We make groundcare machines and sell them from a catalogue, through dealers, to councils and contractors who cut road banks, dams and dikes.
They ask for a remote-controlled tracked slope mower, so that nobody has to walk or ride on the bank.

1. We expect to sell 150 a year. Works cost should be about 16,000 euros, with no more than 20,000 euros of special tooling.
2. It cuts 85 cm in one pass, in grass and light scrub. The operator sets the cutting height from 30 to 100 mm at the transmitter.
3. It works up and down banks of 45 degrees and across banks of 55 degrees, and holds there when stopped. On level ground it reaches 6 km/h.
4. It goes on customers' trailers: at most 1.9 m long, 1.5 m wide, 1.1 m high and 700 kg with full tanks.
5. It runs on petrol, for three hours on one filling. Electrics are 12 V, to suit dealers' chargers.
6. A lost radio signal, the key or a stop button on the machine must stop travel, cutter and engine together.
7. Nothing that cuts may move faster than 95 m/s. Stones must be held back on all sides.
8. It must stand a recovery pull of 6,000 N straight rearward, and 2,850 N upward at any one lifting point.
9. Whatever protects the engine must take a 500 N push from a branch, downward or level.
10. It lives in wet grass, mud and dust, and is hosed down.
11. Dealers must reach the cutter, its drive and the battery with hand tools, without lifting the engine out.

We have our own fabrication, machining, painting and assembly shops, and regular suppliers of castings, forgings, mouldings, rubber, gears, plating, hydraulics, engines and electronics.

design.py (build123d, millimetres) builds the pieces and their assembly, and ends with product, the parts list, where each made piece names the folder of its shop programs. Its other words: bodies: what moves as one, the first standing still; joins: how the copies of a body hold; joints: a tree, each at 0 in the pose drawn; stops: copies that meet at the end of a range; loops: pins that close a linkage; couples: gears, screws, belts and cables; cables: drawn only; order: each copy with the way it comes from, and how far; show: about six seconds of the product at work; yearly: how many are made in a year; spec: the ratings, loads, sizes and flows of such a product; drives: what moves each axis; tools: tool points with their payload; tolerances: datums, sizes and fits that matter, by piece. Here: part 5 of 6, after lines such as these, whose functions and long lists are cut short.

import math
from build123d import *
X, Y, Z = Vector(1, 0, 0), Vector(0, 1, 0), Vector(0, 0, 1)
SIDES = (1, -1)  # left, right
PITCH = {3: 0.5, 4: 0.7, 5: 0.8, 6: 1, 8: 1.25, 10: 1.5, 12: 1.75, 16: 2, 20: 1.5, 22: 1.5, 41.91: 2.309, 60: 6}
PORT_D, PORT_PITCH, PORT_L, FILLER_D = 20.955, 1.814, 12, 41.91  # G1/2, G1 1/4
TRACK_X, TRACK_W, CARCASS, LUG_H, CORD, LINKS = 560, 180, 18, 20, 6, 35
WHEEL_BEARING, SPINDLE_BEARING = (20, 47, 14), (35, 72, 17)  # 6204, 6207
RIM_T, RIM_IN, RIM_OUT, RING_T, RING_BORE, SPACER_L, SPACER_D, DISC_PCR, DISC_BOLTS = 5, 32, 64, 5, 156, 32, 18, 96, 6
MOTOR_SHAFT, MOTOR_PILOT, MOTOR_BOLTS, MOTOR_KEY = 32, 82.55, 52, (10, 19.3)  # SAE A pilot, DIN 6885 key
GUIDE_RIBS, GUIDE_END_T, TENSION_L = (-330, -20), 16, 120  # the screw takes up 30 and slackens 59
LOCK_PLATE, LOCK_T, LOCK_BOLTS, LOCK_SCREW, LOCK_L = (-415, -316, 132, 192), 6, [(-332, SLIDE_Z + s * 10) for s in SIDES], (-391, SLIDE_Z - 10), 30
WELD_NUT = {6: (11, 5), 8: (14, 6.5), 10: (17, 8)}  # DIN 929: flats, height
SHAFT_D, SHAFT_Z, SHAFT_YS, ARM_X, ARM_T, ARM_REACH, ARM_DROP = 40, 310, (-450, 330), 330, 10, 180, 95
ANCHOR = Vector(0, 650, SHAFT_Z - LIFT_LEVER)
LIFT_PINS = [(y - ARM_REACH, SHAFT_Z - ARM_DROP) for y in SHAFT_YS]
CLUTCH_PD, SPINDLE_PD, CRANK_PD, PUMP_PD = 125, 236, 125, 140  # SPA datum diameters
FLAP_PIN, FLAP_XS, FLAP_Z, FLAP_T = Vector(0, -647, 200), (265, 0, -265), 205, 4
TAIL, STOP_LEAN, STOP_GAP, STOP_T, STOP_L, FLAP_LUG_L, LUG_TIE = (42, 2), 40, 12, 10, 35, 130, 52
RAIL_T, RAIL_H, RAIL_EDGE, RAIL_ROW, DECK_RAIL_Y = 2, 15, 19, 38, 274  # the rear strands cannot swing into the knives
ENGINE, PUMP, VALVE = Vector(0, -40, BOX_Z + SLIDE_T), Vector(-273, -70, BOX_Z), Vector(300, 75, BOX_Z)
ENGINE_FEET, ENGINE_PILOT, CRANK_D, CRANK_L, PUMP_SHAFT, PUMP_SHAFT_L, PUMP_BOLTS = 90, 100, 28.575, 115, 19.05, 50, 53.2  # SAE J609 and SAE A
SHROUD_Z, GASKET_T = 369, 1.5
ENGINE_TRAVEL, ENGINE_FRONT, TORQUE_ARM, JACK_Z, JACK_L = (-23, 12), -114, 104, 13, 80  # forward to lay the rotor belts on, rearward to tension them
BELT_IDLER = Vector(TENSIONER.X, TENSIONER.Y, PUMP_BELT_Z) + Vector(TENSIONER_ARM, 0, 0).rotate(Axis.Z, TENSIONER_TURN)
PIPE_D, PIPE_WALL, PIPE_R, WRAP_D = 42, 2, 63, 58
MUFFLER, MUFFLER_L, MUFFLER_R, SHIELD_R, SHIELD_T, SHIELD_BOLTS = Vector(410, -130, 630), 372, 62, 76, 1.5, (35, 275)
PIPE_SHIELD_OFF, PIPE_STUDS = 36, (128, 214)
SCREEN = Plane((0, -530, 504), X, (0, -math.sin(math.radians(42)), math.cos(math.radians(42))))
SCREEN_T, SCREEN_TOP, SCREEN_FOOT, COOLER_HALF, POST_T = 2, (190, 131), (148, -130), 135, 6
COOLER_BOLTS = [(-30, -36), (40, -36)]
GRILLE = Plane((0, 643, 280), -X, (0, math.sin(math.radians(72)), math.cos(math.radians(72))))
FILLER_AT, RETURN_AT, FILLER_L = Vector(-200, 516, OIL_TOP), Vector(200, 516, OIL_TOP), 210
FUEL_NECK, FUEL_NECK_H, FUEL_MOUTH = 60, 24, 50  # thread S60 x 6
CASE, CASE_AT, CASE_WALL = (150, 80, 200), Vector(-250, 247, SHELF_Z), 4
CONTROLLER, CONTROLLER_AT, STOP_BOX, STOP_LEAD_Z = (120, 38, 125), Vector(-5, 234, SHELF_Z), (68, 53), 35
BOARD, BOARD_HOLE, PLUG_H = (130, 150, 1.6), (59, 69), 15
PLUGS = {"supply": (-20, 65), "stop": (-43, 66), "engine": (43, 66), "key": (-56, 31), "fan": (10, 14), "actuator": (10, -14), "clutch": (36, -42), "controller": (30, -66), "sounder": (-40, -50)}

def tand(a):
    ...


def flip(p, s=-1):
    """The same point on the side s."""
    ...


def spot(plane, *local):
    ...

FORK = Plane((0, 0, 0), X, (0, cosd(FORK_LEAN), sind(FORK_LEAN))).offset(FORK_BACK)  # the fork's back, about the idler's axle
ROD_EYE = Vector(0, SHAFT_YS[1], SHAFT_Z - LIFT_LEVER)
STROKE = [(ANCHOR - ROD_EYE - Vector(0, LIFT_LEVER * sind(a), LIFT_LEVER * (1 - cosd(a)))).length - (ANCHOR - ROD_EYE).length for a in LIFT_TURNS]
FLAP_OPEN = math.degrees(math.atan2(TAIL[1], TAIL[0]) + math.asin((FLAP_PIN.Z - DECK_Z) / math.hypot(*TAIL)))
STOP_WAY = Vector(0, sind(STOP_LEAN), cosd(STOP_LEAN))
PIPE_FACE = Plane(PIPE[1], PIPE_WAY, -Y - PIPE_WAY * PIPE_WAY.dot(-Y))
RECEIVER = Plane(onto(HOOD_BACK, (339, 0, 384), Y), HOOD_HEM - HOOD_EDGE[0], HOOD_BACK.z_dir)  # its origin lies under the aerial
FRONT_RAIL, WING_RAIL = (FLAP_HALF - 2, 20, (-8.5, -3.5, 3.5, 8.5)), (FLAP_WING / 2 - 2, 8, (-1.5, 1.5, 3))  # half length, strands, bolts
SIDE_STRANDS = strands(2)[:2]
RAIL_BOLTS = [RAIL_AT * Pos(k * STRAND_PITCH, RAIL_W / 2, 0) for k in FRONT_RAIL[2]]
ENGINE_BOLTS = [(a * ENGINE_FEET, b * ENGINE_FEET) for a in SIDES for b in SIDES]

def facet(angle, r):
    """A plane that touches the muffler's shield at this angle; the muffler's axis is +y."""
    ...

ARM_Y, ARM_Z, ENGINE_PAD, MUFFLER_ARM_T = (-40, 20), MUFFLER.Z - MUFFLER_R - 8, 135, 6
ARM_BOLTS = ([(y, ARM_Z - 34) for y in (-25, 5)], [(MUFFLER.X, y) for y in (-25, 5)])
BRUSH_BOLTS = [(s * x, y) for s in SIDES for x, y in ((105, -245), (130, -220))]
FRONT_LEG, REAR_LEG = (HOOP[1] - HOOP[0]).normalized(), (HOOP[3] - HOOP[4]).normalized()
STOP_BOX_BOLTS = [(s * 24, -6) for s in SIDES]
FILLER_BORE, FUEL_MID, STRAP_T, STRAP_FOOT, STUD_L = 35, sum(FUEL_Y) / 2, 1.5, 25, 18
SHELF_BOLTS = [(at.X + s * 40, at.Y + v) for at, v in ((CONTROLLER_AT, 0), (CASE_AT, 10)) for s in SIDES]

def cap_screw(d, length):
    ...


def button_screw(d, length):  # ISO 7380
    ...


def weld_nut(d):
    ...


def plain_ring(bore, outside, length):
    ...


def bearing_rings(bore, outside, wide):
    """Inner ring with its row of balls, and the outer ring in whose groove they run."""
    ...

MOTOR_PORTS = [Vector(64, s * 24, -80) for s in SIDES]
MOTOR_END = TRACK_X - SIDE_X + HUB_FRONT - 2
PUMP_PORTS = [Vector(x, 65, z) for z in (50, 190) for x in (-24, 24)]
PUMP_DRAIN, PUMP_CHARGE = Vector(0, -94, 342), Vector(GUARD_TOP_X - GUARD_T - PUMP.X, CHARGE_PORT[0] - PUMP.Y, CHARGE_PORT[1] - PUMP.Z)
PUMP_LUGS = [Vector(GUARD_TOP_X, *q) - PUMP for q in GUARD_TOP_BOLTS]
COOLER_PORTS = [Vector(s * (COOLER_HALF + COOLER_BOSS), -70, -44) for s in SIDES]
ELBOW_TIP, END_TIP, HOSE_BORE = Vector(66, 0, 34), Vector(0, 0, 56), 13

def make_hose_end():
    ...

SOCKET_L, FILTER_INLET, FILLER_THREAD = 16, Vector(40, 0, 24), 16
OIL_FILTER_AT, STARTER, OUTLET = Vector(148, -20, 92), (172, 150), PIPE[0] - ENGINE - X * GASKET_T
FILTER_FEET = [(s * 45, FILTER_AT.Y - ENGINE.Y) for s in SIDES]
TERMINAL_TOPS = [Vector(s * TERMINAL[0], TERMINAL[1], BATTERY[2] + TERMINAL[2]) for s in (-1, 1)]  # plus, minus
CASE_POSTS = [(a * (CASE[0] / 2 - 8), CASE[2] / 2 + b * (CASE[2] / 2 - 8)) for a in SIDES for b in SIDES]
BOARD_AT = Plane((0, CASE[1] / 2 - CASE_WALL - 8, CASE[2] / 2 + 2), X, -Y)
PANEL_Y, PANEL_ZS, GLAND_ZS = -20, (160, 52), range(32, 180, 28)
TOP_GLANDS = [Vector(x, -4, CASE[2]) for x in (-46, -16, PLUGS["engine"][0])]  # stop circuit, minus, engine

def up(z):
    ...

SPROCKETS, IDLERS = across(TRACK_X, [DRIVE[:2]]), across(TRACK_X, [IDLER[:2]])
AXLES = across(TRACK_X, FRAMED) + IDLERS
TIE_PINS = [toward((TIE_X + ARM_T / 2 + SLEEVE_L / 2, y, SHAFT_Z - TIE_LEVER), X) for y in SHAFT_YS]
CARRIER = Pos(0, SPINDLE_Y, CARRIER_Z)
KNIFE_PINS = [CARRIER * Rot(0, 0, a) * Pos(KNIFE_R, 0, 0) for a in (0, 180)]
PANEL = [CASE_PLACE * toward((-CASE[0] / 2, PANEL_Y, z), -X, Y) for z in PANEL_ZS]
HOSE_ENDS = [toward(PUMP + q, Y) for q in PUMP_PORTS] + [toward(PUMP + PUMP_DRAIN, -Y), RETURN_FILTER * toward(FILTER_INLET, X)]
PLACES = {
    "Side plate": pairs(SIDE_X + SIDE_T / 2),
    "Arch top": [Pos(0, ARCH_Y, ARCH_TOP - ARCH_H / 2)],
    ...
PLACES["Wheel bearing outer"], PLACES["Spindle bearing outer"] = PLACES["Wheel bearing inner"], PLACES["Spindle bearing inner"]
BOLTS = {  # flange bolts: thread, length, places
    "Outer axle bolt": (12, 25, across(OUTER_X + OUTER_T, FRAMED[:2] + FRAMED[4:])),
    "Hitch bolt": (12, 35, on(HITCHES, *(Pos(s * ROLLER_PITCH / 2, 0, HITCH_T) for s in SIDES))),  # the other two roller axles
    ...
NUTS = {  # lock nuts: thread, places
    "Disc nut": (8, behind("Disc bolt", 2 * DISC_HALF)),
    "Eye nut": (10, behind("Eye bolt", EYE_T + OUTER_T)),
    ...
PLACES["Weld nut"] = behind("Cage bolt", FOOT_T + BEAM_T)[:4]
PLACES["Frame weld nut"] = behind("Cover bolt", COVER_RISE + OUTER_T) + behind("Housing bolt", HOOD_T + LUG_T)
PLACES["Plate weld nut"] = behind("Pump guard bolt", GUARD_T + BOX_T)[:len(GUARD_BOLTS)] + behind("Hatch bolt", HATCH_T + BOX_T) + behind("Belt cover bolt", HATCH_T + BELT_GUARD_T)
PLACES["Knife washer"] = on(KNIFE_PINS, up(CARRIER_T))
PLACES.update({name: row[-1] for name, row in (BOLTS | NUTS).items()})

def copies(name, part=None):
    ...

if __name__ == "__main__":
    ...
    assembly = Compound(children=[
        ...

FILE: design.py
        *copies("Inner axle screw", button_screw(12, 30)),  # Inner axle screw
        *copies("Hose end", make_hose_end()),  # Hose end
        *copies("Sprocket screw with thread lock", cap_screw(12, 25)),  # Sprocket screw with thread lock
        *copies("Rail screw with thread lock", cap_screw(6, 12)),  # Rail screw with thread lock
        *copies("Rail standoff", plain_ring(6, 12, RAIL_H - RAIL_T)),  # Rail standoff
        *copies("Ear standoff", plain_ring(6, 12, RAIL_H - RAIL_T)),  # Ear standoff
        *copies("Bumper screw with thread lock", button_screw(8, 16)),  # Bumper screw with thread lock
        *copies("Board screw", cap_screw(4, 10)),  # Board screw
        *copies("Lid screw", cap_screw(4, 12)),  # Lid screw
        *copies("Wheel bearing outer", bearing_rings(*WHEEL_BEARING)[1]),  # Wheel bearing outer
        *copies("Spindle bearing outer", bearing_rings(*SPINDLE_BEARING)[1]),  # Spindle bearing outer
        *copies("Weld nut", weld_nut(8)),  # Weld nut
        *copies("Frame weld nut", weld_nut(8)),  # Frame weld nut
        *copies("Plate weld nut", weld_nut(8)),  # Plate weld nut
        *copies("Knife washer", plain_ring(13, 37, 5)),  # Knife washer
        *copies("Outer axle bolt"),  # Outer axle bolt
        *copies("Hitch bolt"),  # Hitch bolt
        *copies("Idler bolt"),  # Idler bolt
        *copies("Slide bolt"),  # Slide bolt
        *copies("Ear bolt"),  # Ear bolt
        *copies("Lock plate bolt"),  # Lock plate bolt
        *copies("Motor bolt"),  # Motor bolt
        *copies("End bolt"),  # End bolt
        *copies("Crank bolt"),  # Crank bolt
        *copies("Pump pulley bolt"),  # Pump pulley bolt
        *copies("Disc bolt"),  # Disc bolt
        *copies("Cover bolt"),  # Cover bolt
        *copies("Eye bolt"),  # Eye bolt
        *copies("Clutch bolt"),  # Clutch bolt
        *copies("Tensioner bolt"),  # Tensioner bolt
        *copies("Hatch bolt"),  # Hatch bolt
        *copies("Belt cover bolt"),  # Belt cover bolt
        *copies("Pivot bolt"),  # Pivot bolt
        *copies("Long pivot bolt"),  # Long pivot bolt
        *copies("Lug bolt"),  # Lug bolt
        *copies("Actuator bolt"),  # Actuator bolt
        *copies("Tie bolt"),  # Tie bolt
        *copies("Spindle housing bolt"),  # Spindle housing bolt
        *copies("Carrier bolt"),  # Carrier bolt
        *copies("Knife bolt"),  # Knife bolt
        *copies("Engine plate bolt"),  # Engine plate bolt
        *copies("Engine bolt"),  # Engine bolt
        *copies("Engine clamp bolt"),  # Engine clamp bolt
        *copies("Pump bolt"),  # Pump bolt
        *copies("Valve bolt"),  # Valve bolt
        *copies("Air filter bolt"),  # Air filter bolt
        *copies("Exhaust bolt"),  # Exhaust bolt
        *copies("Muffler bolt"),  # Muffler bolt
        *copies("Shield bolt"),  # Shield bolt
        *copies("Brush guard bolt"),  # Brush guard bolt
        *copies("Pump guard bolt"),  # Pump guard bolt
        *copies("Beam bolt"),  # Beam bolt
        *copies("Cage bolt"),  # Cage bolt
        *copies("Bridge bolt"),  # Bridge bolt
        *copies("Beacon bolt"),  # Beacon bolt
        *copies("Cooler bolt"),  # Cooler bolt
        *copies("Screen bolt"),  # Screen bolt
        *copies("Housing bolt"),  # Housing bolt
        *copies("Tow bolt"),  # Tow bolt
        *copies("Hanger bolt"),  # Hanger bolt
        *copies("Rear flap bolt"),  # Rear flap bolt
        *copies("Grille bolt"),  # Grille bolt
        *copies("Tank bolt"),  # Tank bolt
        *copies("Shelf bolt"),  # Shelf bolt
        *copies("Strap bolt"),  # Strap bolt
        *copies("Stop box bolt"),  # Stop box bolt
        *copies("Disc nut"),  # Disc nut
        *copies("Eye nut"),  # Eye nut
        *copies("Pivot nut"),  # Pivot nut
        *copies("Lug nut"),  # Lug nut
        *copies("Knife nut"),  # Knife nut
        *copies("Tow nut"),  # Tow nut
        *copies("Grille nut"),  # Grille nut
        *copies("Tie nut"),  # Tie nut
        *copies("Pump nut"),  # Pump nut
        *copies("Hanger nut"),  # Hanger nut
        *copies("Rear flap nut"),  # Rear flap nut
        *copies("Strap nut"),  # Strap nut
        *copies("Cover nut"),  # Cover nut
        *copies("Receiver nut"),  # Receiver nut
    ])


# ---------------------------------------------------------------- the product

def each(*names):
    return [f"{name}-{k + 1}" for name in names for k in range(len(PLACES[name]))]


def some(name, *numbers):
    return [f"{name}-{k}" for k in numbers]


def half(side, *names):
    """The copies on the left (0) or right (1)."""
    return [c for name in names for c in each(name)[side * len(PLACES[name]) // 2:(side + 1) * len(PLACES[name]) // 2]]


def made(finish, material, *names, **more):
    return {name: {"folder": name.lower().replace(" ", "_"), "material": material, "finish": finish, **more} for name in names}


def bought(name, finish, material, grams=None, *threads):
    return {"bought": name, "finish": finish, "material": material, **({"grams": grams} if grams else {}), **({"threads": list(threads)} if threads else {})}


def thread(d, at, way, length, male=False):
    """From a face at, length along way."""
    return {"male": male, "d": d, "pitch": PITCH.get(d, PORT_PITCH), "from": list(Vector(at)), "to": list(Vector(at) + Vector(way) * length)}


def stem(d, length):
    return thread(d, (0, 0, 0), -Z, length, True)


def tapped(d, spots, way, length):
    return [thread(d, q, way, length) for q in spots]


BLACK, RED, GREY, SILVER, ZINC, BRIGHT = "#1d1d20 paint", "#e3200f paint", "#4b4b50 paint", "#96949c paint", "zinc steel", "#b9b2a2 stainless steel"
PLASTIC, RUBBER = "#202023 plastic", "#2b2b2e rubber"
S235, S355, WEAR, C45, INOX = "mild steel S235", "structural steel S355", "wear steel 450 HB", "steel C45", "stainless steel 304"
MOTOR_NAME = "gerotor wheel motor 250 cm3, 175 bar, 590 N m, with spring-applied drum brake 600 N m and keyed shaft"
PUMP_NAME = "tandem axial piston pump 2 x 11 cm3, closed loop, 12 V proportional control, with charge pump and relief valves"
ENGINE_NAME = "petrol engine, vertical-shaft V-twin 688 cm3, 16.5 kW at 3600 rpm, 49 N m, fuel injection, electric start, 26 A alternator"
CLUTCH_NAME = "electromagnetic blade clutch and brake 12 V 50 W, 200 N m, with twin SPA 125 pulley"
ACTUATOR_NAME = "electric linear actuator 12 V 20 A, 6 kN, holds 18 kN at rest, 8 mm/s, self-locking screw, with end switches and potentiometer"
BEACON_NAME, CASE_NAME, SPINDLE_BEARING_NAME = "LED beacon 12 V 10 W", "enclosure IP67 150 x 80 x 200 with sealed lid", "ball bearing 6207-2RS C3 35 x 72 x 17"
WHEEL_BEARING_NAME = "ball bearing 6204-2RS C3 20 x 47 x 14"
LOCKS = {"Shelf bolt": "nylon patch", "Beacon bolt": "nylon patch", "Stop box bolt": "nylon patch",  # these go into plastics
         "Engine clamp bolt": "serrated flange", "Strap bolt": "serrated flange"}  # these are undone in service
HOT_BOLTS = ("Exhaust bolt", "Muffler bolt", "Shield bolt")  # too hot for thread lock
TENSIONER_NAME = "spring belt tensioner 25 N m, arm 80, with flat roller 80 x 36 on sealed ball bearings"
QUAD = [(a, b) for a in SIDES for b in SIDES]

PIECES = {
    **made(BLACK, S355, "Side plate", "Arch top", "Arch leg", "Cross tube", "Shaft hanger", "Rear bracket", "Bumper pad", "Tank seat", "Anchor lug", "Deck stop", "Rear frame", "Cage gusset", "Cage pad", "Guide tube", "Guide rib", "Guide web", "Guide end", "Idler fork", "Lifting eye", "Hitch plate", "Hitch eye", "Muffler arm",
           "Front shaft", "Rear shaft", "Lift arm", "Tie lever", "Lift lever", "Tie rod", "Lift lug", "Flap lug", "Deck rib", "Box lug", "Flap arm", "Tow plate", "Tow eye", "Spindle housing", "Wrap cup", "Engine slide", "Support rim", "Support ring"),
    **made(BLACK, S235, "Housing lug", "Screen post", "Cooler post", "Left outer plate", "Right outer plate", "Left side cover", "Right side cover", "Belt guard", "Belt cover", "Belt hatch",
           "Engine plate", "Torque pin", "Flap hanger", "Oil tank shell", "Left tank end", "Right tank end", "Oil tank lid", "Tank foot", "Tank cover", "Shelf", "Tank strap", "Battery strap", "Shelf stop"),
    **made(BLACK, S355, "Stop block", "Jack lug", threads=[thread(10, (0, 0, 0), Z, STOP_T)]),
    **made(BLACK, C45, "Roller", "Top roller", "Idler", "Sprocket hub", "Hub cap"),
    **made(BLACK, WEAR, "Sprocket", "Deck top", "Left skirt", "Right skirt", "Knife carrier"),
    **made("steel", WEAR, "Knife"),
    **made(RED, S235, "Beam centre", "Left beam wing", "Right beam wing", "Left front foot", "Right front foot", "Left rear foot", "Right rear foot", "Left hoop", "Right hoop", "Rear hoop", "Bridge tab", "Top bridge",
           "Housing centre", "Left housing wing", "Right housing wing", "Bumper centre", "Left bumper wing", "Right bumper wing"),
    **made(GREY, S235, "Flap plate", "Tall rib", "Short rib", "Low strip", "Top strip", "Guard bow", "Pump guard", "Front screen"),
    **made(SILVER, S235, "Rear grille"),
    **made(ZINC, S355, "Idler slide", "Slide flange"),
    **made(ZINC, S355, "Lock plate", threads=[thread(10, (-LOCK_T / 2, *LOCK_SCREW), X, LOCK_T)]),
    **made(ZINC, S235, "Front rail", "Wing rail", "Side rail", "Deck rail", "Clamp strip", "Disc spacer", "Bearing spacer",
           "Long chain rod", "Inner chain rod", "Wing chain rod", "Short chain rod", "Side chain rod"),
    **made(ZINC, C45, "Roller axle", "Idler axle", "Axle collar", "Shaft journal"),
    **made("stainless steel", INOX, "Pivot sleeve", "Long pivot sleeve"),
    **made("blackened steel", "alloy steel 42CrMo4", "Spindle", "Knife bush"),
    **made(BRIGHT, INOX, "Exhaust pipe", "Exhaust flange", "Pipe shield", "Muffler shield"),
    **made("steel", S235, "Tank baffle", "Suction pipe", "Down pipe"),
    **made(RUBBER, "rubber EPDM", "Rear flap"),
    **made(RUBBER, "rubber NBR", "Cover gasket"),
    **made(PLASTIC, "HDPE", "Fuel tank"),
    **made("green", "FR4", "Relay board"),
    **{name: bought(f"hexagon flange bolt DIN 6921 M{d}x{length} 10.9, with {LOCKS.get(name, 'thread lock')}", ZINC, "bolt steel 23MnB4", None, stem(d, length)) for name, (d, length, _) in BOLTS.items() if name not in HOT_BOLTS},
    **{name: bought(f"serrated hexagon flange bolt DIN 6921 M{d}x{length} A2-70", BRIGHT, INOX, None, stem(d, length)) for name, (d, length, _) in BOLTS.items() if name in HOT_BOLTS},
    **{name: {"bought": f"ISO7040 M{d}"} for name, (d, _) in NUTS.items()},
    "Tension screw": {"bought": f"ISO4017 M16x{TENSION_L}"},
    "Tension nut": {"bought": "ISO4032 M16"},
    "Journal screw with thread lock": {"bought": "ISO4762 M12x45", "finish": ZINC},
    **{name: bought(f"weld nut DIN 929 M{d}", finish, S235, None, thread(d, (0, 0, 0), Z, WELD_NUT[d][1]))
       for name, d, finish in (("Weld nut", 8, RED), ("Frame weld nut", 8, BLACK), ("Guide weld nut", 8, BLACK), ("Plate weld nut", 8, BLACK), ("Clamp weld nut", 10, BLACK), ("Shelf weld nut", 6, BLACK))},
    "Lock screw": {"bought": f"ISO4017 M10x{LOCK_L}"},
    "Lock screw nut": {"bought": "ISO4032 M10"},
    "Jack screw": {"bought": f"ISO4017 M10x{JACK_L}"},
    "Jack nut": {"bought": "ISO4032 M10"},
    "Belt tensioner": bought(TENSIONER_NAME, BLACK, "cast iron", 750, thread(10, (0, 0, 0), -Z, 24)),
    "Belt idler pulley": bought(TENSIONER_NAME, ZINC, "steel DC01", 350),
    "Clutch spacer": bought("spacer 8.4 x 13 x 8", ZINC, C45),
    "Exhaust gasket": bought("exhaust gasket 1.5, graphite on a stainless core", "#55555a stainless steel", INOX, 12),
    "Drain plug": bought("magnetic drain plug G1/2 with seal", ZINC, S235, None, stem(PORT_D, PORT_L)),
    "Terminal boot": bought("battery terminal boot", "#b01820 rubber", "rubber EPDM"),
    "Grommet": bought("grommet 9 x 16 x 5", RUBBER, "rubber EPDM"),
    "Exhaust wrap": bought("exhaust wrap of glass fibre in knitted stainless wire, 8 mm, to 800 C", "#a39c90 stainless steel", "glass fibre", 400),
    "Stop screw": {"bought": f"ISO4017 M10x{STOP_L}"},
    "Stop nut": {"bought": "ISO4032 M10"},
    "Sprocket screw with thread lock": {"bought": "ISO4762 M12x25", "finish": ZINC},
    "Rail screw with thread lock": {"bought": "ISO4762 M6x12", "finish": ZINC},
    "Bumper screw with thread lock": {"bought": "ISO7380 M8x16", "finish": ZINC},
    "Inner axle screw": bought("button head screw ISO 7380 M12x30 10.9, with thread lock", ZINC, "bolt steel 23MnB4", None, stem(12, 30)),
    "Board screw": {"bought": "ISO4762 M4x10"},
    "Lid screw": {"bought": "ISO4762 M4x12"},
    "Wheel bearing inner": bought(WHEEL_BEARING_NAME, "steel", "bearing steel 100Cr6", 35),
    "Wheel bearing outer": bought(WHEEL_BEARING_NAME, "steel", "bearing steel 100Cr6", 71),
    "Wheel seal": bought("shaft seal DIN 3760 AS 28 x 47 x 7, with dust lip", RUBBER, "rubber NBR", 12),
    "Spindle bearing inner": bought(SPINDLE_BEARING_NAME, "steel", "bearing steel 100Cr6", 100),
    "Spindle bearing outer": bought(SPINDLE_BEARING_NAME, "steel", "bearing steel 100Cr6", 190),
    "Spindle key": bought("parallel key DIN 6885 A 8x7x28", "steel", C45),
    "Spindle circlip": bought("retaining ring for bores DIN 472 72 x 2.5", "blackened steel", "spring steel"),
    "Shaft bush": bought("wrapped plain bush ISO 3547 20 x 23 x 10", "bronze", "phosphor bronze"),
    "Pivot bush": bought("wrapped plain bush ISO 3547 18 x 20 x 10, bronze-backed PTFE", "bronze", "phosphor bronze"),
    "Lug spacer": bought("spacer 8.4 x 14 x 18", ZINC, S235),
    "End washer": bought("shaft end washer 13 x 44 x 5", ZINC, C45),
    "Pump washer": bought("shaft end washer 8.4 x 30 x 3", ZINC, C45),
    "Knife washer": bought("heavy washer 13 x 37 x 5", ZINC, C45),
    **{name: bought("weld standoff M6 x 13", finish, S235, None, thread(6, (0, 0, RAIL_H - RAIL_T), -Z, RAIL_H - RAIL_T)) for name, finish in (("Rail standoff", BLACK), ("Ear standoff", ZINC))},
    "Cover spacer": bought("spacer 9 x 18 x 6", ZINC, S235),
    "Shield standoff": bought("weld standoff M6 x 15", BRIGHT, INOX, None, thread(6, (0, 0, PIPE_SHIELD_OFF - PIPE_D / 2), -Z, 15)),
    **{name: bought(f"weld stud M6 x {STUD_L}", finish, S235, None, thread(6, (0, 0, 2), Z, STUD_L - 2, True)) for name, finish in (("Weld stud", BLACK), ("Tank stud", BLACK), ("Wing stud", RED))},
    "Tank socket": bought("weld socket G1/2", BLACK, S235, None, thread(PORT_D, (0, 0, SOCKET_L), -Z, SOCKET_L)),
    "Flap chain": bought("welded link chain 6 x 26, 5 links", ZINC, S235),
    "Deck chain": bought("welded link chain 6 x 26, 4 links", ZINC, S235),
    "Screen mesh": bought("perforated sheet 1 mm", GREY, "steel DC01"),
    "Grille mesh": bought("expanded mesh 1 mm", SILVER, "steel DC01"),
    "Rubber track": bought(f"rubber track {TRACK_W} x 80 x {LINKS}, with steel cords and cores", RUBBER, "rubber NR", 32000),
    "Track motor": bought(MOTOR_NAME, BLACK, "cast iron", 15500, *tapped(12, [(a * MOTOR_BOLTS, b * MOTOR_BOLTS, 0) for a, b in QUAD], -Z, 18), *tapped(PORT_D, MOTOR_PORTS, -X, 14)),
    "Motor shaft": bought(MOTOR_NAME, "steel", C45, 1200, thread(12, (0, 0, MOTOR_END), -Z, 28)),
    "Tandem pump": bought(PUMP_NAME, BLACK, "aluminium A356", 13000, *tapped(PORT_D, PUMP_PORTS, -Y, 14), thread(PORT_D, PUMP_DRAIN, Y, 14), thread(PORT_D, PUMP_CHARGE, X, 14), *tapped(8, PUMP_LUGS, X, 18)),
    "Pump shaft": bought(PUMP_NAME, "steel", C45, None, thread(8, (0, 0, -PUMP_SHAFT_L), Z, 34)),
    "Brake valve": bought("brake release valve block, solenoid 12 V 20 W", GREY, "aluminium 6061-T6", 1900, *tapped(8, [(s * 22, 0, 0) for s in SIDES], Z, 18)),
    "Oil cooler": bought("oil cooler with fan 12 V 70 W and thermostat switch", BLACK, "aluminium 3003-H14", 3800, *(t for s, q in zip(SIDES, COOLER_PORTS) for t in (thread(PORT_D, q, -X * s, 14), *tapped(8, [(s * COOLER_HALF, *v) for v in COOLER_BOLTS], -X * s, 16)))),
    "Hose elbow": bought("crimped hose elbow G1/2, swivel", ZINC, S235, 190, stem(PORT_D, PORT_L)),
    "Hose banjo": bought("crimped hose banjo G1/2, with hollow bolt and bonded seals", ZINC, S235, 260, stem(PORT_D, PORT_L)),
    "Hose end": bought("crimped hose end G1/2", ZINC, S235, 130, stem(PORT_D, PORT_L)),
    "Filler neck": bought(f"weld nipple G1 1/4 x {FILLER_L}", BLACK, S235, None, thread(FILLER_D, (0, 0, FILLER_L), -Z, FILLER_THREAD + 4, True)),
    "Oil filler cap": bought("oil filler cap G1 1/4 with dipstick and 0.7 bar breather valve", PLASTIC, "PA6-GF30", 80, thread(FILLER_D, (0, 0, -FILLER_THREAD), Z, FILLER_THREAD)),
    "Suction strainer": bought("suction strainer G1/2, 125 um, 20 l/min", "stainless steel", INOX, 130, stem(PORT_D, PORT_L)),
    "Return filter": bought("tank-top oil return filter 10 um G1/2, with bypass and check valve", BLACK, "aluminium A380", 600, stem(PORT_D, PORT_L), thread(PORT_D, FILTER_INLET, -X, 14)),

    "Engine": bought(ENGINE_NAME, "#242427 paint", "aluminium A380", 45000, *tapped(10, ENGINE_BOLTS, Z, 26), *tapped(6, [(x, y - ENGINE.Y, SHROUD_Z) for x, y in BRUSH_BOLTS], -Z, 14),
                     *tapped(8, [OUTLET + Z * s * 34 for s in SIDES], -X, 14), *tapped(8, [Vector(ENGINE_PAD, *q) - ENGINE for q in ARM_BOLTS[0]], -X, 18), thread(20, OIL_FILTER_AT, -X, 16)),
    "Crankshaft": bought(ENGINE_NAME, "steel", C45, None, thread(12, (0, 0, -CRANK_L), Z, 34)),
    "Engine oil filter": bought("spin-on engine oil filter M20 x 1.5", "#1258a8 paint", "steel DC01", 250, stem(20, 14)),
    "Air filter": bought("5 inch canister air filter with rain cap and intake duct", PLASTIC, "PP-GF30", 1900, *tapped(8, [(x, 0, -72) for x, _ in FILTER_FEET], Z, 16)),
    "Muffler": bought("silencer 124 x 370 with spark arrester", "#8a7a5e stainless steel", INOX, 3200, *(thread(6, spot(facet(a, SHIELD_R), u, 0), -facet(a, 1).z_dir, 13) for a in (-54, 54) for u in SHIELD_BOLTS), *tapped(8, [Vector(*q, ARM_Z) - MUFFLER for q in ARM_BOLTS[1]], Z, 16)),
    "Clutch": bought(CLUTCH_NAME, "steel", S235, 3600),
    "Clutch coil": bought(CLUTCH_NAME, BLACK, S235, 1500),
    "Crank pulley": bought(f"V-belt pulley SPA {CRANK_PD} x 2, keyed bore 28.575", "blackened steel", "cast iron"),
    "Pump pulley": bought(f"V-belt pulley SPA {PUMP_PD} x 2, keyed bore 19.05", "blackened steel", "cast iron"),
    "Spindle pulley": bought(f"V-belt pulley SPA {SPINDLE_PD} x 2, keyed bore 30", "blackened steel", "cast iron"),
    "Rotor belt": bought("V-belt XPA 1007", RUBBER, "rubber CR", 110),
    "Pump belt": bought("V-belt XPA 1007", RUBBER, "rubber CR", 110),
    "Lift actuator": bought(ACTUATOR_NAME, BLACK, "aluminium A380", 3600),
    "Actuator rod": bought(ACTUATOR_NAME, "chrome", INOX, 700),
    "Beacon": bought(BEACON_NAME, PLASTIC, "PC", 220, *tapped(6, [(s * 35, 0, 0) for s in SIDES], Z, 14)),
    "Beacon lens": bought(BEACON_NAME, "#f4f0e6 plastic", "PC", 60),
    "Battery": bought("lithium-ion battery 12 V 16 Ah, with protection circuit and thermistor", PLASTIC, "ABS", 2300, thread(6, TERMINAL_TOPS[0], -Z, 10)),
    "Terminal fuse": bought("bolt-on terminal fuse 125 A", PLASTIC, "PA6-GF30", 25, stem(6, 8)),
    "Supply fuse": bought("bolt-on terminal fuse 50 A", PLASTIC, "PA6-GF30", 25, stem(6, 8)),
    "Controller": bought("sealed machine controller 12 V IP67, CAN, with proportional and relay outputs", PLASTIC, "PBT-GF30", 650, *tapped(6, [(s * 40, 0, 0) for s in SIDES], Z, 14)),
    "Radio receiver": bought("radio receiver 12 V IP67, CAN, with safety stop relay", "#e8c400 plastic", "PA6-GF30", 350, thread(12, (0, 0, 0), -Z, 10)),
    "Aerial": bought("stub aerial with knuckle, screw-on", RUBBER, "TPE", 25, stem(12, 8)),
    "Stop box": bought("enclosure IP67 68 x 68 x 53 for one 22 mm button, with cable gland", "#e8c400 plastic", "PC V0", 120, thread(22, (0, 0, STOP_BOX[1]), -Z, 8), *tapped(6, STOP_BOX_BOLTS, Z, 14)),
    "Relay case": bought(CASE_NAME, PLASTIC, "PC V0", 560, *tapped(4, [spot(BOARD_AT, a * BOARD_HOLE[0], b * BOARD_HOLE[1]) for a, b in QUAD], Y, 9), *tapped(4, [(x, -CASE[1] / 2, z) for x, z in CASE_POSTS], Y, 12),
                         *tapped(6, [(x - CASE_AT.X, y - CASE_AT.Y, 0) for x, y in SHELF_BOLTS[2:]], Z, 14), *tapped(20, TOP_GLANDS, -Z, CASE_WALL), *tapped(22, [(-CASE[0] / 2, PANEL_Y, z) for z in PANEL_ZS], X, CASE_WALL), *tapped(20, [(CASE[0] / 2, PANEL_Y, z) for z in GLAND_ZS], -X, CASE_WALL)),
    "Relay case lid": bought(CASE_NAME + ", lid", PLASTIC, "PC V0", 145),
    "Main switch": bought("two-pole battery main switch 12 V 150 A with key", "#b01820 plastic", "PA6-GF30", 110, stem(22, 22), thread(6, (0, 0, -22), Z, 10)),
    "Emergency stop button": bought("emergency stop button 22 mm, 12 V 10 A, with two positive-break contacts", "#c01818 plastic", "PA6-GF30", 60, stem(22, 22)),
    "Start sounder": bought("warning sounder 12 V 1 W", PLASTIC, "ABS", 35, stem(22, 22)),
    "Cable gland": bought("cable gland M20 x 1.5", PLASTIC, "PA6", 12, stem(20, 8)),
    "Fuel neck": bought("spin-weld filler neck S60 x 6", PLASTIC, "HDPE", 35, thread(FUEL_NECK, Z * FUEL_NECK_H, -Z, FUEL_NECK_H - 4, True)),
    "Fuel cap": bought("vented screw cap S60 x 6 with gasket and roll-over valve", PLASTIC, "HDPE", 70, thread(FUEL_NECK, (0, 0, -18), Z, 18)),
    "Fuel pick-up": bought("weighted fuel pick-up with felt filter, for 6 mm hose", "brass", "brass C360", 90),
    "Fuel tap": bought("push-in fuel tap with sealing bush, for 6 mm hose", PLASTIC, "rubber NBR", 15),
    "Battery pad": bought("self-adhesive rubber pad 22 x 130 x 4", RUBBER, "rubber EPDM"),
}

# Wheels on fixed axles, in the order of AXLES: body, wheel's copy, side
SIDE_NAMES = ("left", "right")
ROLLING = [(f"{side} {what}", copy, k) for k, side in enumerate(SIDE_NAMES) for what, copy in (*((f"roller {n + 1}", f"Roller-{5 * k + n + 1}") for n in range(5)), ("top roller", f"Top roller-{k + 1}"))] + [(f"{side} idler", f"Idler-{k + 1}", k) for k, side in enumerate(SIDE_NAMES)]


def rings(which, n):
    return some(f"Wheel bearing {which}", 2 * n + 1, 2 * n + 2)


def seals(n):
    return some("Wheel seal", 2 * n + 1, 2 * n + 2)


FLAP_STANDOFFS, DECK_STANDOFFS = each("Rail standoff")[:len(RAIL_BOLTS)], each("Rail standoff")[len(RAIL_BOLTS):]
BODIES = {
    "chassis": [],
    **{body: [copy, *rings("outer", n), *seals(n)] for n, (body, copy, _) in enumerate(ROLLING)},
    **{f"{side} sprocket": half(k, "Motor shaft", "Sprocket hub", "Sprocket", "Hub cap", "Disc spacer", "Support ring", "Support rim", "Sprocket screw with thread lock", "Disc bolt", "Disc nut") + some("End washer", k + 1) + some("End bolt", k + 1) for k, side in enumerate(SIDE_NAMES)},
    "front shaft": each("Front shaft") + half(0, "Lift arm", "Tie lever", "Shaft journal", "Journal screw with thread lock", "Tie bolt", "Tie nut") + some("Pivot sleeve", 6) + some("Pivot bush", 1, 4),
    "rear shaft": each("Rear shaft", "Lift lever") + half(1, "Lift arm", "Tie lever", "Shaft journal", "Journal screw with thread lock", "Tie bolt", "Tie nut") + some("Pivot sleeve", 7) + some("Pivot bush", 2, 5),
    "tie rod": each("Tie rod") + some("Pivot bush", 8, 9),
    "actuator": each("Lift actuator"),
    "actuator rod": ["Actuator rod-1", "Pivot sleeve-5", "Actuator bolt-2", "Pivot nut-9"],
    "deck": each("Deck top", "Left skirt", "Right skirt", "Lift lug", "Flap lug", "Deck rib", "Stop block", "Stop screw", "Stop nut", "Box lug", "Belt guard", "Belt cover", "Belt cover bolt", "Spindle housing", "Spindle housing bolt", "Spindle bearing outer", "Spindle circlip", "Deck rail", "Deck chain",
                 "Belt hatch", "Hatch bolt", "Plate weld nut", "Jack lug", "Jack screw", "Jack nut", "Belt tensioner", "Tensioner bolt", "Engine slide", "Engine clamp bolt", "Clamp weld nut", "Clutch spacer", "Pump nut", "Exhaust gasket",
                 "Engine plate", "Engine plate bolt", "Torque pin", "Engine", "Engine bolt", "Engine oil filter", "Air filter", "Air filter bolt", "Clutch coil", "Clutch bolt", "Grommet", "Exhaust wrap", "Rotor belt", "Pump belt", "Tandem pump", "Pump bolt", "Brake valve", "Valve bolt",
                 "Exhaust pipe", "Exhaust flange", "Exhaust bolt", "Shield standoff", "Pipe shield", "Muffler", "Muffler shield", "Muffler arm", "Muffler bolt", "Shield bolt",
                 "Tall rib", "Short rib", "Low strip", "Guard bow", "Top strip", "Brush guard bolt", "Pump guard", "Pump guard bolt")
            + each("Long pivot sleeve", "Pivot bolt", "Long pivot bolt", "Lug spacer", "Lug bolt", "Lug nut") + each("Pivot sleeve")[:3] + each("Pivot nut")[:7] + each("Rail screw with thread lock")[len(RAIL_BOLTS):] + DECK_STANDOFFS + ["Long chain rod-2"] + some("Hose elbow", 7) + each("Hose end")[:5],
    "crankshaft": each("Crankshaft", "Crank pulley", "Clutch", "Crank bolt") + ["End washer-4"],  # the clutch is drawn engaged; without current its pulley is free and braked
    "pump shaft": each("Pump shaft", "Pump pulley", "Pump washer", "Pump pulley bolt"),
    "belt idler": each("Belt idler pulley"),
    "rotor": each("Spindle", "Spindle bearing inner", "Bearing spacer", "Spindle key", "Spindle pulley", "Knife carrier", "Wrap cup", "Carrier bolt", "Knife bush", "Knife bolt", "Knife washer", "Knife nut") + ["End washer-3", "End bolt-3"],
    "knife 1": ["Knife-1"],
    "knife 2": ["Knife-2"],
    "flap": each("Flap plate", "Flap arm", "Front rail", "Wing rail", "Side rail", "Inner chain rod", "Wing chain rod", "Short chain rod", "Side chain rod", "Flap chain", "Ear standoff", "Ear bolt") + some("Pivot bush", 3, 6, 7) + each("Rail screw with thread lock")[:len(RAIL_BOLTS)] + FLAP_STANDOFFS + ["Long chain rod-1"],
}


def hinge(name, on_body, at, axis, moves=None, **more):
    return {"name": name, "type": "hinge", "on": on_body, "moves": moves or name, "at": list(at), "axis": list(axis), **more}


LIFT_RANGE = [round(v, 1) for v in STROKE]
# Two settings are drawn as set, and have no joints: each track idler's slide (screw and lock nut) and the engine's slide (jack screw, then
# six clamp bolts). Chains, tracks, belts and the rear flap are drawn as rigid
JOINTS = [
    *(hinge(f"{side} sprocket", "chassis", at.position, X) for side, at in zip(SIDE_NAMES, SPROCKETS)),
    *(hinge(body, "chassis", at.position, X) for (body, _, _), at in zip(ROLLING, AXLES)),
    hinge("actuator", "chassis", ANCHOR, X),
    {"name": "deck lift", "type": "slide", "on": "actuator", "moves": "actuator rod", "at": list(ROD_EYE), "axis": list(-Y), "range": LIFT_RANGE},
    hinge("rear shaft", "chassis", (0, SHAFT_YS[1], SHAFT_Z), X),
    hinge("front shaft", "chassis", (0, SHAFT_YS[0], SHAFT_Z), X),
    hinge("tie rod", "rear shaft", TIE_PINS[1].position, X),
    hinge("deck", "rear shaft", (0, *LIFT_PINS[1]), X),
    hinge("crankshaft", "deck", ENGINE, Z),
    hinge("pump shaft", "deck", PUMP, Z),
    hinge("belt idler", "deck", BELT_IDLER, Z),
    hinge("rotor", "deck", CARRIER.position, Z),
    *(hinge(f"knife {k + 1}", "rotor", at.position, Z) for k, at in enumerate(KNIFE_PINS)),
    hinge("flap", "deck", FLAP_PIN, -X, range=[0, round(FLAP_OPEN, 1)], holds_by="load"),
]


def joined(how, one, others):
    return [[one, other, how] for other in others]


def paired(how, ones, others):
    """Each of others to its share of ones."""
    return [[ones[k * len(ones) // len(others)], other, how] for k, other in enumerate(others)]


FRONT_ROWS = (FRONT_RAIL[1], FRONT_RAIL[1] - 1, *(WING_RAIL[1], WING_RAIL[1] - 1) * 2, *[len(SIDE_STRANDS)] * 2)
RODS = ["Long chain rod-1", "Inner chain rod-1", *half(0, "Wing chain rod", "Short chain rod"), *half(1, "Wing chain rod", "Short chain rod"), *each("Side chain rod"), "Long chain rod-2"]
ROD_RAILS = ["Front rail-1"] * 2 + ["Wing rail-1"] * 2 + ["Wing rail-2"] * 2 + each("Side rail", "Deck rail")
ROD_CHAINS = [each("Flap chain")[sum(FRONT_ROWS[:k]):sum(FRONT_ROWS[:k + 1])] for k in range(len(FRONT_ROWS))] + [each("Deck chain")]
EAR_STANDOFFS = dict(zip(each("Wing rail", "Side rail"), (some("Ear standoff", *numbers) for numbers in ((1, 2, 3), (4, 5, 6), (7, 8), (9, 10)))))
RIBS = each("Tall rib", "Short rib")
# Welds are MAG fillets, and TIG on the exhaust. The meshes are spot welded and the weld nuts projection welded; the chain rods are only
# tacked between the strands, and each curtain is then plated as one
JOINS = [
    *(j for name in ("Arch leg", "Housing lug", "Deck stop", "Guide rib", "Guide web") for j in paired("weld", each("Side plate"), each(name))),
    *joined("weld", "Arch top-1", each("Arch leg", "Screen post", "Cooler post")),
    *joined("weld", "Cross tube-1", each("Side plate", "Rear bracket", "Anchor lug")),
    *paired("weld", each("Arch leg"), each("Shaft hanger")),
    *paired("weld", each("Rear bracket"), each("Bumper pad")),
    *joined("weld", "Tank seat-1", each("Rear bracket")),
    *joined("weld", "Rear frame-1", each("Side plate", "Shelf", "Cage pad", "Cage gusset")),
    *(j for name in ("Guide rib", "Guide web", "Guide end", "Guide weld nut") for j in paired("weld", each("Guide tube"), each(name))),
    *paired("weld", each("Idler slide"), each("Slide flange")),
    *paired("weld", each("Left outer plate", "Right outer plate"), each("Frame weld nut")[:6]), *paired("weld", each("Housing lug"), each("Frame weld nut")[6:]),
    *paired("weld", each("Support rim"), each("Support ring")),
    *joined("weld", "Front shaft-1", half(0, "Lift arm", "Tie lever")),
    *joined("weld", "Rear shaft-1", half(1, "Lift arm", "Tie lever") + each("Lift lever")),
    *joined("weld", "Deck top-1", each("Left skirt", "Right skirt", "Lift lug", "Flap lug", "Deck rib", "Box lug", "Belt guard") + DECK_STANDOFFS),
    *paired("weld", each("Stop block"), some("Flap lug", 1, 2, 3, 4)),
    *joined("weld", "Flap plate-1", each("Flap arm") + FLAP_STANDOFFS),
    *paired("weld", ROD_RAILS, RODS), *(j for rail, standoffs in EAR_STANDOFFS.items() for j in joined("weld", rail, standoffs)),
    *(j for rod, chains in zip(RODS, ROD_CHAINS) for j in joined("linked", rod, chains)),
    ["Engine slide-1", "Torque pin-1", "weld"], *joined("weld", "Engine plate-1", each("Jack lug", "Clamp weld nut") + each("Plate weld nut")[:-2]), *joined("weld", "Belt guard-1", each("Plate weld nut")[-2:]),
    *joined("weld", "Exhaust pipe-1", each("Exhaust flange", "Shield standoff", "Muffler")),
    *joined("weld", "Guard bow-1", RIBS), *joined("weld", "Low strip-1", RIBS), *joined("weld", "Top strip-1", RIBS[:3]),
    *joined("weld", "Beam centre-1", each("Left beam wing", "Right beam wing")),
    *(j for k, side in enumerate(("Left", "Right")) for j in joined("weld", f"{side} hoop-1", [f"{side} front foot-1", f"{side} rear foot-1", "Rear hoop-1", f"Bridge tab-{k + 1}"])),
    ["Front screen-1", "Screen mesh-1", "weld"], ["Rear grille-1", "Grille mesh-1", "weld"],
    *joined("weld", "Housing centre-1", each("Left housing wing", "Right housing wing")),
    *joined("weld", "Bumper centre-1", each("Left bumper wing", "Right bumper wing")),
    *([plate, c, "weld"] for plate, c in zip(["Beam centre-1"] * 2 + each("Left beam wing", "Right beam wing"), each("Weld nut"))),
    *joined("weld", "Left housing wing-1", each("Wing stud")),
    ["Tow plate-1", "Tow eye-1", "weld"], ["Knife carrier-1", "Wrap cup-1", "weld"],
    *paired("weld", each("Hitch plate"), each("Hitch eye")),
    *joined("weld", "Oil tank shell-1", each("Left tank end", "Right tank end", "Oil tank lid", "Tank baffle") + ["Tank socket-1"]),
    *joined("weld", "Oil tank lid-1", each("Left tank end", "Right tank end", "Filler neck", "Down pipe") + ["Tank socket-2"]),
    *joined("weld", "Left tank end-1", ["Tank foot-1", "Tank socket-3"]), *joined("weld", "Right tank end-1", ["Tank foot-2", *each("Tank stud")]),
    *joined("weld", "Tank cover-1", ["Suction pipe-1", "Tank socket-4"]), ["Suction pipe-1", "Tank socket-5", "weld"],
    *joined("weld", "Shelf-1", each("Weld stud", "Shelf weld nut", "Shelf stop")),
    *paired("press", each("Shaft hanger", "Side plate"), each("Shaft bush")),
    *paired("press", some("Lift arm", 1, 3) + ["Flap arm-2"] + some("Lift arm", 2, 4) + some("Flap arm", 1, 3) + ["Tie rod-1"] * 2, each("Pivot bush")),
    *(j for n, (_, copy, _) in enumerate(ROLLING) for j in joined("press", copy, rings("outer", n) + seals(n))),
    ["Spindle housing-1", "Spindle bearing outer-2", "press"], ["Spindle housing-1", "Spindle circlip-1", "snap"],
    ["Spindle-1", "Spindle bearing inner-1", "press"],
    *paired("press", each("Sprocket hub"), each("Hub cap")),
    ["Battery strap-1", "Battery pad-1", "glue"], ["Terminal fuse-1", "Terminal boot-1", "press"],
    ["Fuel tank-1", "Fuel neck-1", "weld"], ["Fuel tank-1", "Fuel tap-1", "snap"], ["Fuel tank-1", "Fuel pick-up-1", "rests"],
    ["Engine plate-1", "Grommet-1", "snap"],
]


def place_of(copy):
    name, _, number = copy.rpartition("-")
    return PLACES[name][int(number) - 1]


def put(names, way=None, travel=60, *then):
    """One step; further moves follow the first on its way out."""
    names = [names] if isinstance(names, str) else list(names)
    if then:
        return {"put": names, "path": [list(Vector(way).normalized() * travel), *map(list, then)]}
    return {"put": names, **({"from": list(Vector(way).normalized()), "travel": travel} if way is not None else {})}


def drive_in(names, travel=None):
    """Each comes along its own z: screws, nuts, rings. Those that come the same way share a step."""
    ways = {}
    for c in names:
        ways.setdefault(tuple(round(v, 4) + 0 for v in place_of(c).z_axis.direction), []).append(c)
    reach = lambda c: BOLTS[name][1] + 3 if (name := c.rpartition("-")[0]) in BOLTS else 26
    return [put(group, way, travel or max(map(reach, group))) for way, group in ways.items()]


def aside(name, *steps):
    return {"group": name, "steps": [s for step in steps for s in (step if isinstance(step, list) else [step])]}


def wheel_set(n):
    body, copy, side = ROLLING[n]
    out, inner, outer = X * SIDES[side], rings("inner", n), rings("outer", n)
    shaft = each("Roller axle", "Idler axle")[n]
    return aside(body + " set", put(copy), put([inner[0], outer[0]], -out, 25), put([inner[1], outer[1]], out, 25), drive_in(seals(n), 10), put(shaft, -out, 125), put(f"Axle collar-{n + 1}", out, 12))


def track_unit(k):
    side, out = SIDE_NAMES[k], X * SIDES[k]
    mine = lambda *names: half(k, *names)
    cap = side.capitalize()
    rims, hoops, spacers = mine("Support rim"), mine("Support ring"), mine("Disc spacer")
    return [
        put(mine("Track motor", "Motor shaft"), -out, 135), *drive_in(mine("Motor bolt")),
        *(s for n in range(6 * k, 6 * k + 6) for s in (wheel_set(n), put(f"@{ROLLING[n][0]} set", -Z if n % 6 < 5 else Z, 150))), *drive_in(mine("Inner axle screw"), 33),
        wheel_set(12 + k),
        aside(f"{side} fork", put(mine("Idler slide")), put(mine("Slide flange"), -FORK.z_dir), put(mine("Idler fork"), -FORK.z_dir), drive_in(mine("Slide bolt")), put(f"@{side} idler set", -Y, 160), drive_in(mine("Idler bolt"))),
        put(f"@{side} fork", -Y, 310),
        aside(f"{side} tensioner", put(mine("Tension screw")), put(mine("Tension nut"), -Y, 100)), put(f"@{side} tensioner", Y, 80),
        *(aside(f"{side} disc {n}", put(rims[n]), put(hoops[n], out, 40)) for n in (0, 1)),
        aside(f"{side} drive wheel", put(mine("Sprocket hub")), put(mine("Sprocket"), out, 40), drive_in(mine("Sprocket screw with thread lock")), put(spacers[:DISC_BOLTS], out), put(spacers[DISC_BOLTS:], -out), put(f"@{side} disc 0", out), put(f"@{side} disc 1", -out), drive_in(mine("Disc bolt")), drive_in(mine("Disc nut"))),
        put(f"@{side} drive wheel", out, 100), put(f"End washer-{k + 1}", out), *drive_in([f"End bolt-{k + 1}"]), put(mine("Hub cap"), out, 40),
        {"put": mine("Rubber track"), "in_place": "wound"},  # an endless track: it is levered on with the idler slid back, and then tensioned
        aside(f"{side} lock", put(mine("Lock screw")), put(mine("Lock screw nut"), -out, 30), put(mine("Lock plate"), -out, 22)), put(f"@{side} lock", out, 40), *drive_in(mine("Lock plate bolt")),
        aside(f"{side} plate", put(f"{cap} outer plate-1"), drive_in(each("Frame weld nut")[3 * k:3 * k + 3], 10), put(mine("Lifting eye"), out), drive_in(mine("Eye bolt")), drive_in(mine("Eye nut"))),
        put(f"@{side} plate", out, 80), *drive_in(mine("Outer axle bolt")),
        aside(f"{side} hitch", put(mine("Hitch plate")), put(mine("Hitch eye"), out)), put(f"@{side} hitch", out, 30), *drive_in(mine("Hitch bolt")),
        put(mine("Cover spacer"), out, 20), put(f"{cap} side cover-1", out, 20), *drive_in(mine("Cover bolt")),
    ]


def curtain(name, rail, rods):
    along = place_of(rail).x_axis.direction
    return aside(name, put(rail), *([put(ROD_CHAINS[n], -Z, 40), put(RODS[n], along, 520)] for n in rods), drive_in(EAR_STANDOFFS.get(rail, [])))


ORDER = [
    # chassis weldment
    put("Cross tube-1"), put("Side plate-1", X), put("Side plate-2", -X), put(each("Arch leg"), -Y, 250), put("Arch top-1", Z), put(each("Shaft hanger"), -Y),
    put(each("Rear bracket", "Anchor lug"), Y), put("Tank seat-1", Z), put(each("Bumper pad"), Y),
    put("Rear frame-1", Z, 150), put("Shelf-1", Z, 200), *drive_in(each("Weld stud", "Shelf weld nut", "Shelf stop")), put(each("Cage gusset"), Y), put(each("Cage pad"), Z), put(each("Housing lug", "Deck stop", "Screen post", "Cooler post"), Z),
    *(put(half(k, name), X * s) for name in ("Guide rib", "Guide web", "Guide tube") for k, s in enumerate(SIDES)), put(each("Guide end"), Y), *drive_in(each("Guide weld nut") + each("Frame weld nut")[6:], 10),
    *drive_in(each("Shaft bush"), 12),
    # lift shafts, tie rod and actuator
    *(aside(f"{which} shaft set", put(f"{which.capitalize()} shaft-1"), [put("Lift lever-1", X, 470), put("Pivot sleeve-5", X, 15)] * k, put(f"Lift arm-{2 * k + 1}", X, 140), put(f"Lift arm-{2 * k + 2}", -X, 140), put(f"Tie lever-{k + 1}", X, 90),
            put(some("Pivot bush", k + 1, k + 4), X, 15)) for k, which in enumerate(("front", "rear"))),
    aside("tie rod set", put("Tie rod-1"), put(some("Pivot bush", 8, 9), X, 15)),
    aside("actuator set", put(each("Lift actuator", "Actuator rod")), put("Pivot sleeve-4", X, 15)), put("@actuator set", -Y, 300),
    put("@front shaft set", -Y, 200), put("@rear shaft set", -Y, 60, -Z * 300), *drive_in(each("Shaft journal")), *drive_in(each("Journal screw with thread lock"), 48),
    *drive_in(each("Actuator bolt")), *drive_in(some("Pivot nut", 8, 9)), put(some("Pivot sleeve", 1, 2) + some("Long pivot sleeve", 1, 2), X, 18),
    put("@tie rod set", -Z, 250), *drive_in(some("Pivot sleeve", 6, 7), 15), *drive_in(each("Tie bolt")), *drive_in(each("Tie nut"), 20),
    *track_unit(0), *track_unit(1),
    # electrics on the shelf
    aside("relay box", put("Relay case-1"), put("Relay board-1", -Y, 80), drive_in(each("Board screw"), 12), drive_in(each("Main switch", "Start sounder", "Cable gland")), drive_in(each("Supply fuse"), 10), put("Relay case lid-1", -Y), drive_in(each("Lid screw"))),
    put("@relay box", Z), put("Controller-1", Z), *drive_in(each("Shelf bolt")),
    # deck with rotor and flap
    aside("spindle shaft", put("Spindle-1"), put(["Spindle bearing inner-1", "Spindle bearing outer-1"], Z, 110), put("Bearing spacer-1", Z, 90)),
    aside("spindle set", put("Spindle housing-1"), put(["Spindle bearing inner-2", "Spindle bearing outer-2"], Z, 30), put("Spindle circlip-1", Z, 12), put("@spindle shaft", -Z, 120),
          put("Spindle key-1", X, 15), put("Spindle pulley-1", Z), put("End washer-3", Z), drive_in(["End bolt-3"])),
    aside("carrier set", put("Knife carrier-1"), put("Wrap cup-1", Z), put(each("Knife"), -Z), put(each("Knife bush"), -Z), drive_in(each("Knife bolt")), put(each("Knife washer"), Z), drive_in(each("Knife nut"))),
    curtain("front curtain", "Front rail-1", (0, 1)), curtain("left curtain", "Wing rail-1", (2, 3)), curtain("right curtain", "Wing rail-2", (4, 5)), 
    curtain("left side curtain", "Side rail-1", (6,)), curtain("right side curtain", "Side rail-2", (7,)), curtain("deck curtain", "Deck rail-1", (8,)),
    aside("flap set", put("Flap plate-1"), put(each("Flap arm"), Z), put(FLAP_STANDOFFS, -Z), *(put(f"@{which} curtain", -Z) for which in ("front", "left", "right", "left side", "right side")), drive_in(each("Rail screw with thread lock")[:len(RAIL_BOLTS)] + each("Ear bolt")),
          put(some("Pivot bush", 3, 6, 7), X, 15), put(["Pivot sleeve-3", *some("Long pivot sleeve", 3, 4)], X, 18)),
    aside("deck set", put("Deck top-1"), put(each("Left skirt", "Right skirt"), -Z), put(each("Lift lug", "Flap lug", "Box lug"), Z), put("Deck rib-1", Z), put(each("Stop block"), STOP_WAY), put(each("Lug spacer"), Y), drive_in(each("Lug bolt")), drive_in(each("Lug nut"), 14), put(DECK_STANDOFFS, -Z), put("Belt guard-1", Z, 100), drive_in(each("Plate weld nut")[-2:], 10),
          put("@spindle set", Z, 100), drive_in(each("Spindle housing bolt")), put("@carrier set", -Z), drive_in(each("Carrier bolt")), put("@deck curtain", -Z), drive_in(each("Rail screw with thread lock")[len(RAIL_BOLTS):])),
    put("@deck set", -Z, 300), put(some("Pivot nut", 1, 2, 4, 5), Z, 40), *drive_in(some("Pivot bolt", 1, 2) + some("Long pivot bolt", 1, 2)),
    put("@flap set", -Y, 120), put(some("Pivot nut", 3, 6, 7), -Y + Z, 60), *drive_in(["Pivot bolt-3", *some("Long pivot bolt", 3, 4)]),
    aside("stop screws", put("Stop screw-1"), put("Stop nut-1", -STOP_WAY, 30)), put("@stop screws", STOP_WAY, 22), aside("stop screws 2", put("Stop screw-2"), put("Stop nut-2", -STOP_WAY, 30)), put("@stop screws 2", STOP_WAY, 22),
    # power unit; the endless belts are laid into their grooves with the tensioner held back and the engine slid forward
    aside("brush guard", put("Guard bow-1"), put(RIBS, -Y), put(each("Low strip", "Top strip"), Y)),
    aside("pipe set", put("Exhaust pipe-1"), put("Exhaust flange-1", -X), drive_in(each("Shield standoff")), put("Muffler-1", Y), put("Muffler shield-1", Y, 400), drive_in(each("Shield bolt")[:4])),
    aside("jack", put("Jack screw-1"), put("Jack nut-1", Y, 65)),
    aside("engine set", put("Engine slide-1"), put("Torque pin-1", -Z), put(each("Engine", "Crankshaft"), Z, 130), drive_in(each("Engine bolt"))),
    aside("power unit", put("Engine plate-1"), put("Jack lug-1", -Y), drive_in(each("Plate weld nut")[:-2] + each("Clamp weld nut"), 10), put("Grommet-1", Y, 12), put(each("Belt tensioner", "Belt idler pulley"), -Z, 180), drive_in(each("Tensioner bolt")),
          put("@engine set", Z, 130), drive_in(each("Engine clamp bolt")), put("@jack", -Y, 55),
          put(each("Tandem pump", "Pump shaft"), Z), put("Pump nut-1", Y, 30), put("Pump nut-2", -Y, 30), drive_in(each("Pump bolt")),
          put("Brake valve-1", Z), drive_in(each("Valve bolt")), put(each("Crank pulley", "Pump pulley"), -Z, 110), put("Pump washer-1", -Z), drive_in(each("Pump pulley bolt")), {"put": each("Pump belt"), "in_place": "wound"},
          put(each("Clutch", "Clutch coil"), -Z, 90), put(each("Clutch spacer") + ["End washer-4"], -Z), drive_in(each("Crank bolt", "Clutch bolt")), drive_in(each("Engine oil filter")),
          put("Muffler arm-1", X), drive_in(some("Muffler bolt", 1, 2)), put("Exhaust gasket-1", X), put("@pipe set", X), drive_in(each("Exhaust bolt") + some("Muffler bolt", 3, 4)),
          {"put": ["Exhaust wrap-1"], "in_place": "wound"}, put("Pipe shield-1", PIPE_FACE.z_dir), drive_in(each("Shield bolt")[4:]),
          put("@brush guard", Z, 3, -Y * 200), drive_in(each("Brush guard bolt")), put("Air filter-1", Z, 28, Y * 80, Z * 200), drive_in(each("Air filter bolt")), drive_in(each("Hose end")[:5], 15), put("Pump guard-1", -X), drive_in(each("Pump guard bolt")), drive_in(["Hose elbow-7"], 15)),
    put("@power unit", Z, 250), put(some("Engine plate bolt", 1, 2), -Y, 250, Z * 50, -Y * 300, Z * 25, -Y * 200), put(some("Engine plate bolt", 3, 4), Y, 180, -Z * 250), {"put": each("Rotor belt"), "in_place": "wound"},
    put("Belt cover-1", -Y, 300, Z * 25, -Y * 420), *drive_in(each("Belt cover bolt"), 330), put("Belt hatch-1", Y, 163, -Z * 340), put(each("Hatch bolt"), Y, 174, -Z * 300),
    # tanks and cooler
    *drive_in(some("Hose elbow", 1, 2, 3, 4), 15),
    aside("tank lid", put("Oil tank lid-1"), put(["Filler neck-1", "Tank socket-2"], Z), put("Down pipe-1", -Z)),
    aside("suction set", put("Tank cover-1"), put("Suction pipe-1", X), drive_in(some("Tank socket", 4, 5)), drive_in(each("Suction strainer"), 15), put("Cover gasket-1", X, 320)),
    aside("oil tank", put("Oil tank shell-1"), put("Tank baffle-1", X, 150), put("Left tank end-1", X), put("Right tank end-1", -X), put("@tank lid", Z, 150), put("Tank foot-1", X), put("Tank foot-2", -X), drive_in(some("Tank socket", 1, 3) + each("Tank stud")),
          put("@suction set", -X, 320), drive_in(each("Cover nut"), 16), drive_in(each("Return filter", "Drain plug"), 15), drive_in([*some("Hose elbow", 5, 6), "Hose end-6"], 15)),
    put("@oil tank", Z, 10, Y * 500), *(put(some("Tank bolt", *pair), Z, 15, X * s * 26, Y * 300) for pair, s in (((1, 2), 1), ((3, 4), -1))),
    aside("fuel set", put("Fuel tank-1"), put("Fuel neck-1", Z, 10), put("Fuel tap-1", -Y, 15), put("Fuel pick-up-1", Z, 290), put(each("Tank strap"), Z, 260)), put("@fuel set", Z, 16, Y * 400), put(each("Strap nut")[:3], Z, 26), put("Strap nut-4", Z, 250, -X * 400),
    put("Oil cooler-1", SCREEN.z_dir, 110), *drive_in(each("Cooler bolt")), *drive_in(each("Hose banjo"), 15),
    # beam, screen, bumper and cage
    aside("beam", put("Beam centre-1"), put("Left beam wing-1", X), put("Right beam wing-1", -X), drive_in(each("Weld nut"), 10)), put("@beam", Z, 5, -Y * 250), *drive_in(each("Beam bolt")),
    aside("screen", put("Front screen-1"), put("Screen mesh-1", -SCREEN.z_dir, 80)), put("@screen", SCREEN.z_dir, 90), *drive_in(each("Screen bolt")),
    aside("tow bracket", put("Tow plate-1"), put("Tow eye-1", Y)), aside("grille", put("Rear grille-1"), put("Grille mesh-1", -GRILLE.z_dir)),
    aside("bumper", put("Bumper centre-1"), put("Left bumper wing-1", X), put("Right bumper wing-1", -X), put("@tow bracket", Y), drive_in(each("Tow bolt")), drive_in(each("Tow nut")), put("@grille", -Y), drive_in(each("Grille bolt")), drive_in(each("Grille nut")),
          put("Flap hanger-1", -Z), drive_in(each("Hanger bolt")), drive_in(each("Hanger nut"), 14), put("Rear flap-1", Y), put("Clamp strip-1", Y), drive_in(each("Rear flap bolt")), drive_in(each("Rear flap nut"))),
    put("@bumper", Y, 200), *drive_in(each("Bumper screw with thread lock")),
    *(aside(f"{side} side", put(f"{side} hoop-1"), put(f"{side} front foot-1", flip(-FRONT_LEG, s), 50), put(f"{side} rear foot-1", flip(-REAR_LEG, s), 50), put(f"Bridge tab-{k + 1}", Z)) for k, (side, s) in enumerate(zip(("Left", "Right"), SIDES))),
    aside("cage", put("Rear hoop-1"), put("@Left side", X), put("@Right side", -X)), put("@cage", Z, 500), *drive_in(each("Cage bolt")[:4]), *(put(f"Cage bolt-{k}", Z, 19, X * SIDES[1 - k % 2] * 120) for k in (5, 6, 7, 8)),
    aside("bridge", put("Top bridge-1"), put(each("Beacon", "Beacon lens"), Z), drive_in(each("Beacon bolt"))), put("@bridge", Z, 100), *drive_in(each("Bridge bolt")),
    # what service takes off goes on last: the battery slides in from the left, and the housing from the rear
    aside("battery set", put("Battery-1"), drive_in(each("Terminal fuse"), 10), put("Terminal boot-1", Z)), put("@battery set", Z, 26, X * 92, Y * 60, X * 300),
    aside("battery clamp", put("Battery strap-1"), put("Battery pad-1", -Z)), put("@battery clamp", Z, 12, X * 72, Y * 500), *drive_in(each("Strap bolt")),
    aside("housing", put("Housing centre-1"), put("Left housing wing-1", X), put("Right housing wing-1", -X), drive_in(each("Wing stud")), put("Radio receiver-1", -RECEIVER.z_dir, 20), drive_in(each("Receiver nut"), 16), drive_in(each("Aerial"), 10),
          drive_in(each("Stop box")), drive_in(each("Stop box bolt", "Emergency stop button"))),
    put("@housing", Z, 12, Y * 500), *drive_in(each("Housing bolt")), put("Oil filler cap-1", Z, 290), put("Fuel cap-1", Z, 25),
]


def tip(fitting, reach=0):
    """The mouth of a hose fitting, or a point so far before it."""
    return (fitting * Pos(END_TIP + Z * reach if any(fitting is end for end in HOSE_ENDS) else ELBOW_TIP + X * reach)).position


def lead(d, finish, bodies, *corners):
    """A hose or cable bent round corner points. bodies: the body at its start, how many of the points ride on that, the body at its end."""
    points, through = [Vector(p) for p in corners], []
    ways = [(b - a).normalized() for a, b in zip(points, points[1:])]
    for k, p in enumerate(points):
        u, v = ways[max(k - 1, 0)], ways[min(k, len(ways) - 1)]
        back = 3.6 * d * tand(u.get_angle(v) / 2)
        through += [[bodies[0 if k < bodies[1] else 2], list(q), list(way)] for q, way in ((p - u * back, u), (p + v * back, v))[:1 + (back > 0.01)]]
    return {"d": d, "finish": finish, "through": through}


def gland(k, x):
    """On the axis of a gland in the side of the relay case."""
    return Vector(x, CASE_AT.Y + PANEL_Y, CASE_AT.Z + GLAND_ZS[k])


def plug(name, reach=0):
    return CASE_AT + spot(BOARD_AT, *PLUGS[name], BOARD[2] + PLUG_H + reach)


def side_way(name, k, x):
    """From a plug of the board out through a gland in the case's side."""
    return plug(name), gland(k, plug(name).X), gland(k, x)


def top_way(k, rise):
    """Out through a gland in the case's top."""
    return CASE_AT + TOP_GLANDS[k] - Z * 16, CASE_AT + TOP_GLANDS[k] + Z * rise


def panel(k, reach=0):
    return (PANEL[k] * up(-22 - reach)).position


def control(z, reach):
    """From the controller's plug."""
    return [CONTROLLER_AT + Vector(CONTROLLER[0] / 2 + 14 + x, 0, z) for x in (0, reach)]


FIXED, TO_DECK, FROM_DECK = ("chassis", 0, "chassis"), lambda n: ("chassis", n, "deck"), lambda n: ("deck", n, "chassis")
HOSE, LOOM, RED_WIRE = "black rubber", "#18181a plastic", "#b01820 plastic"
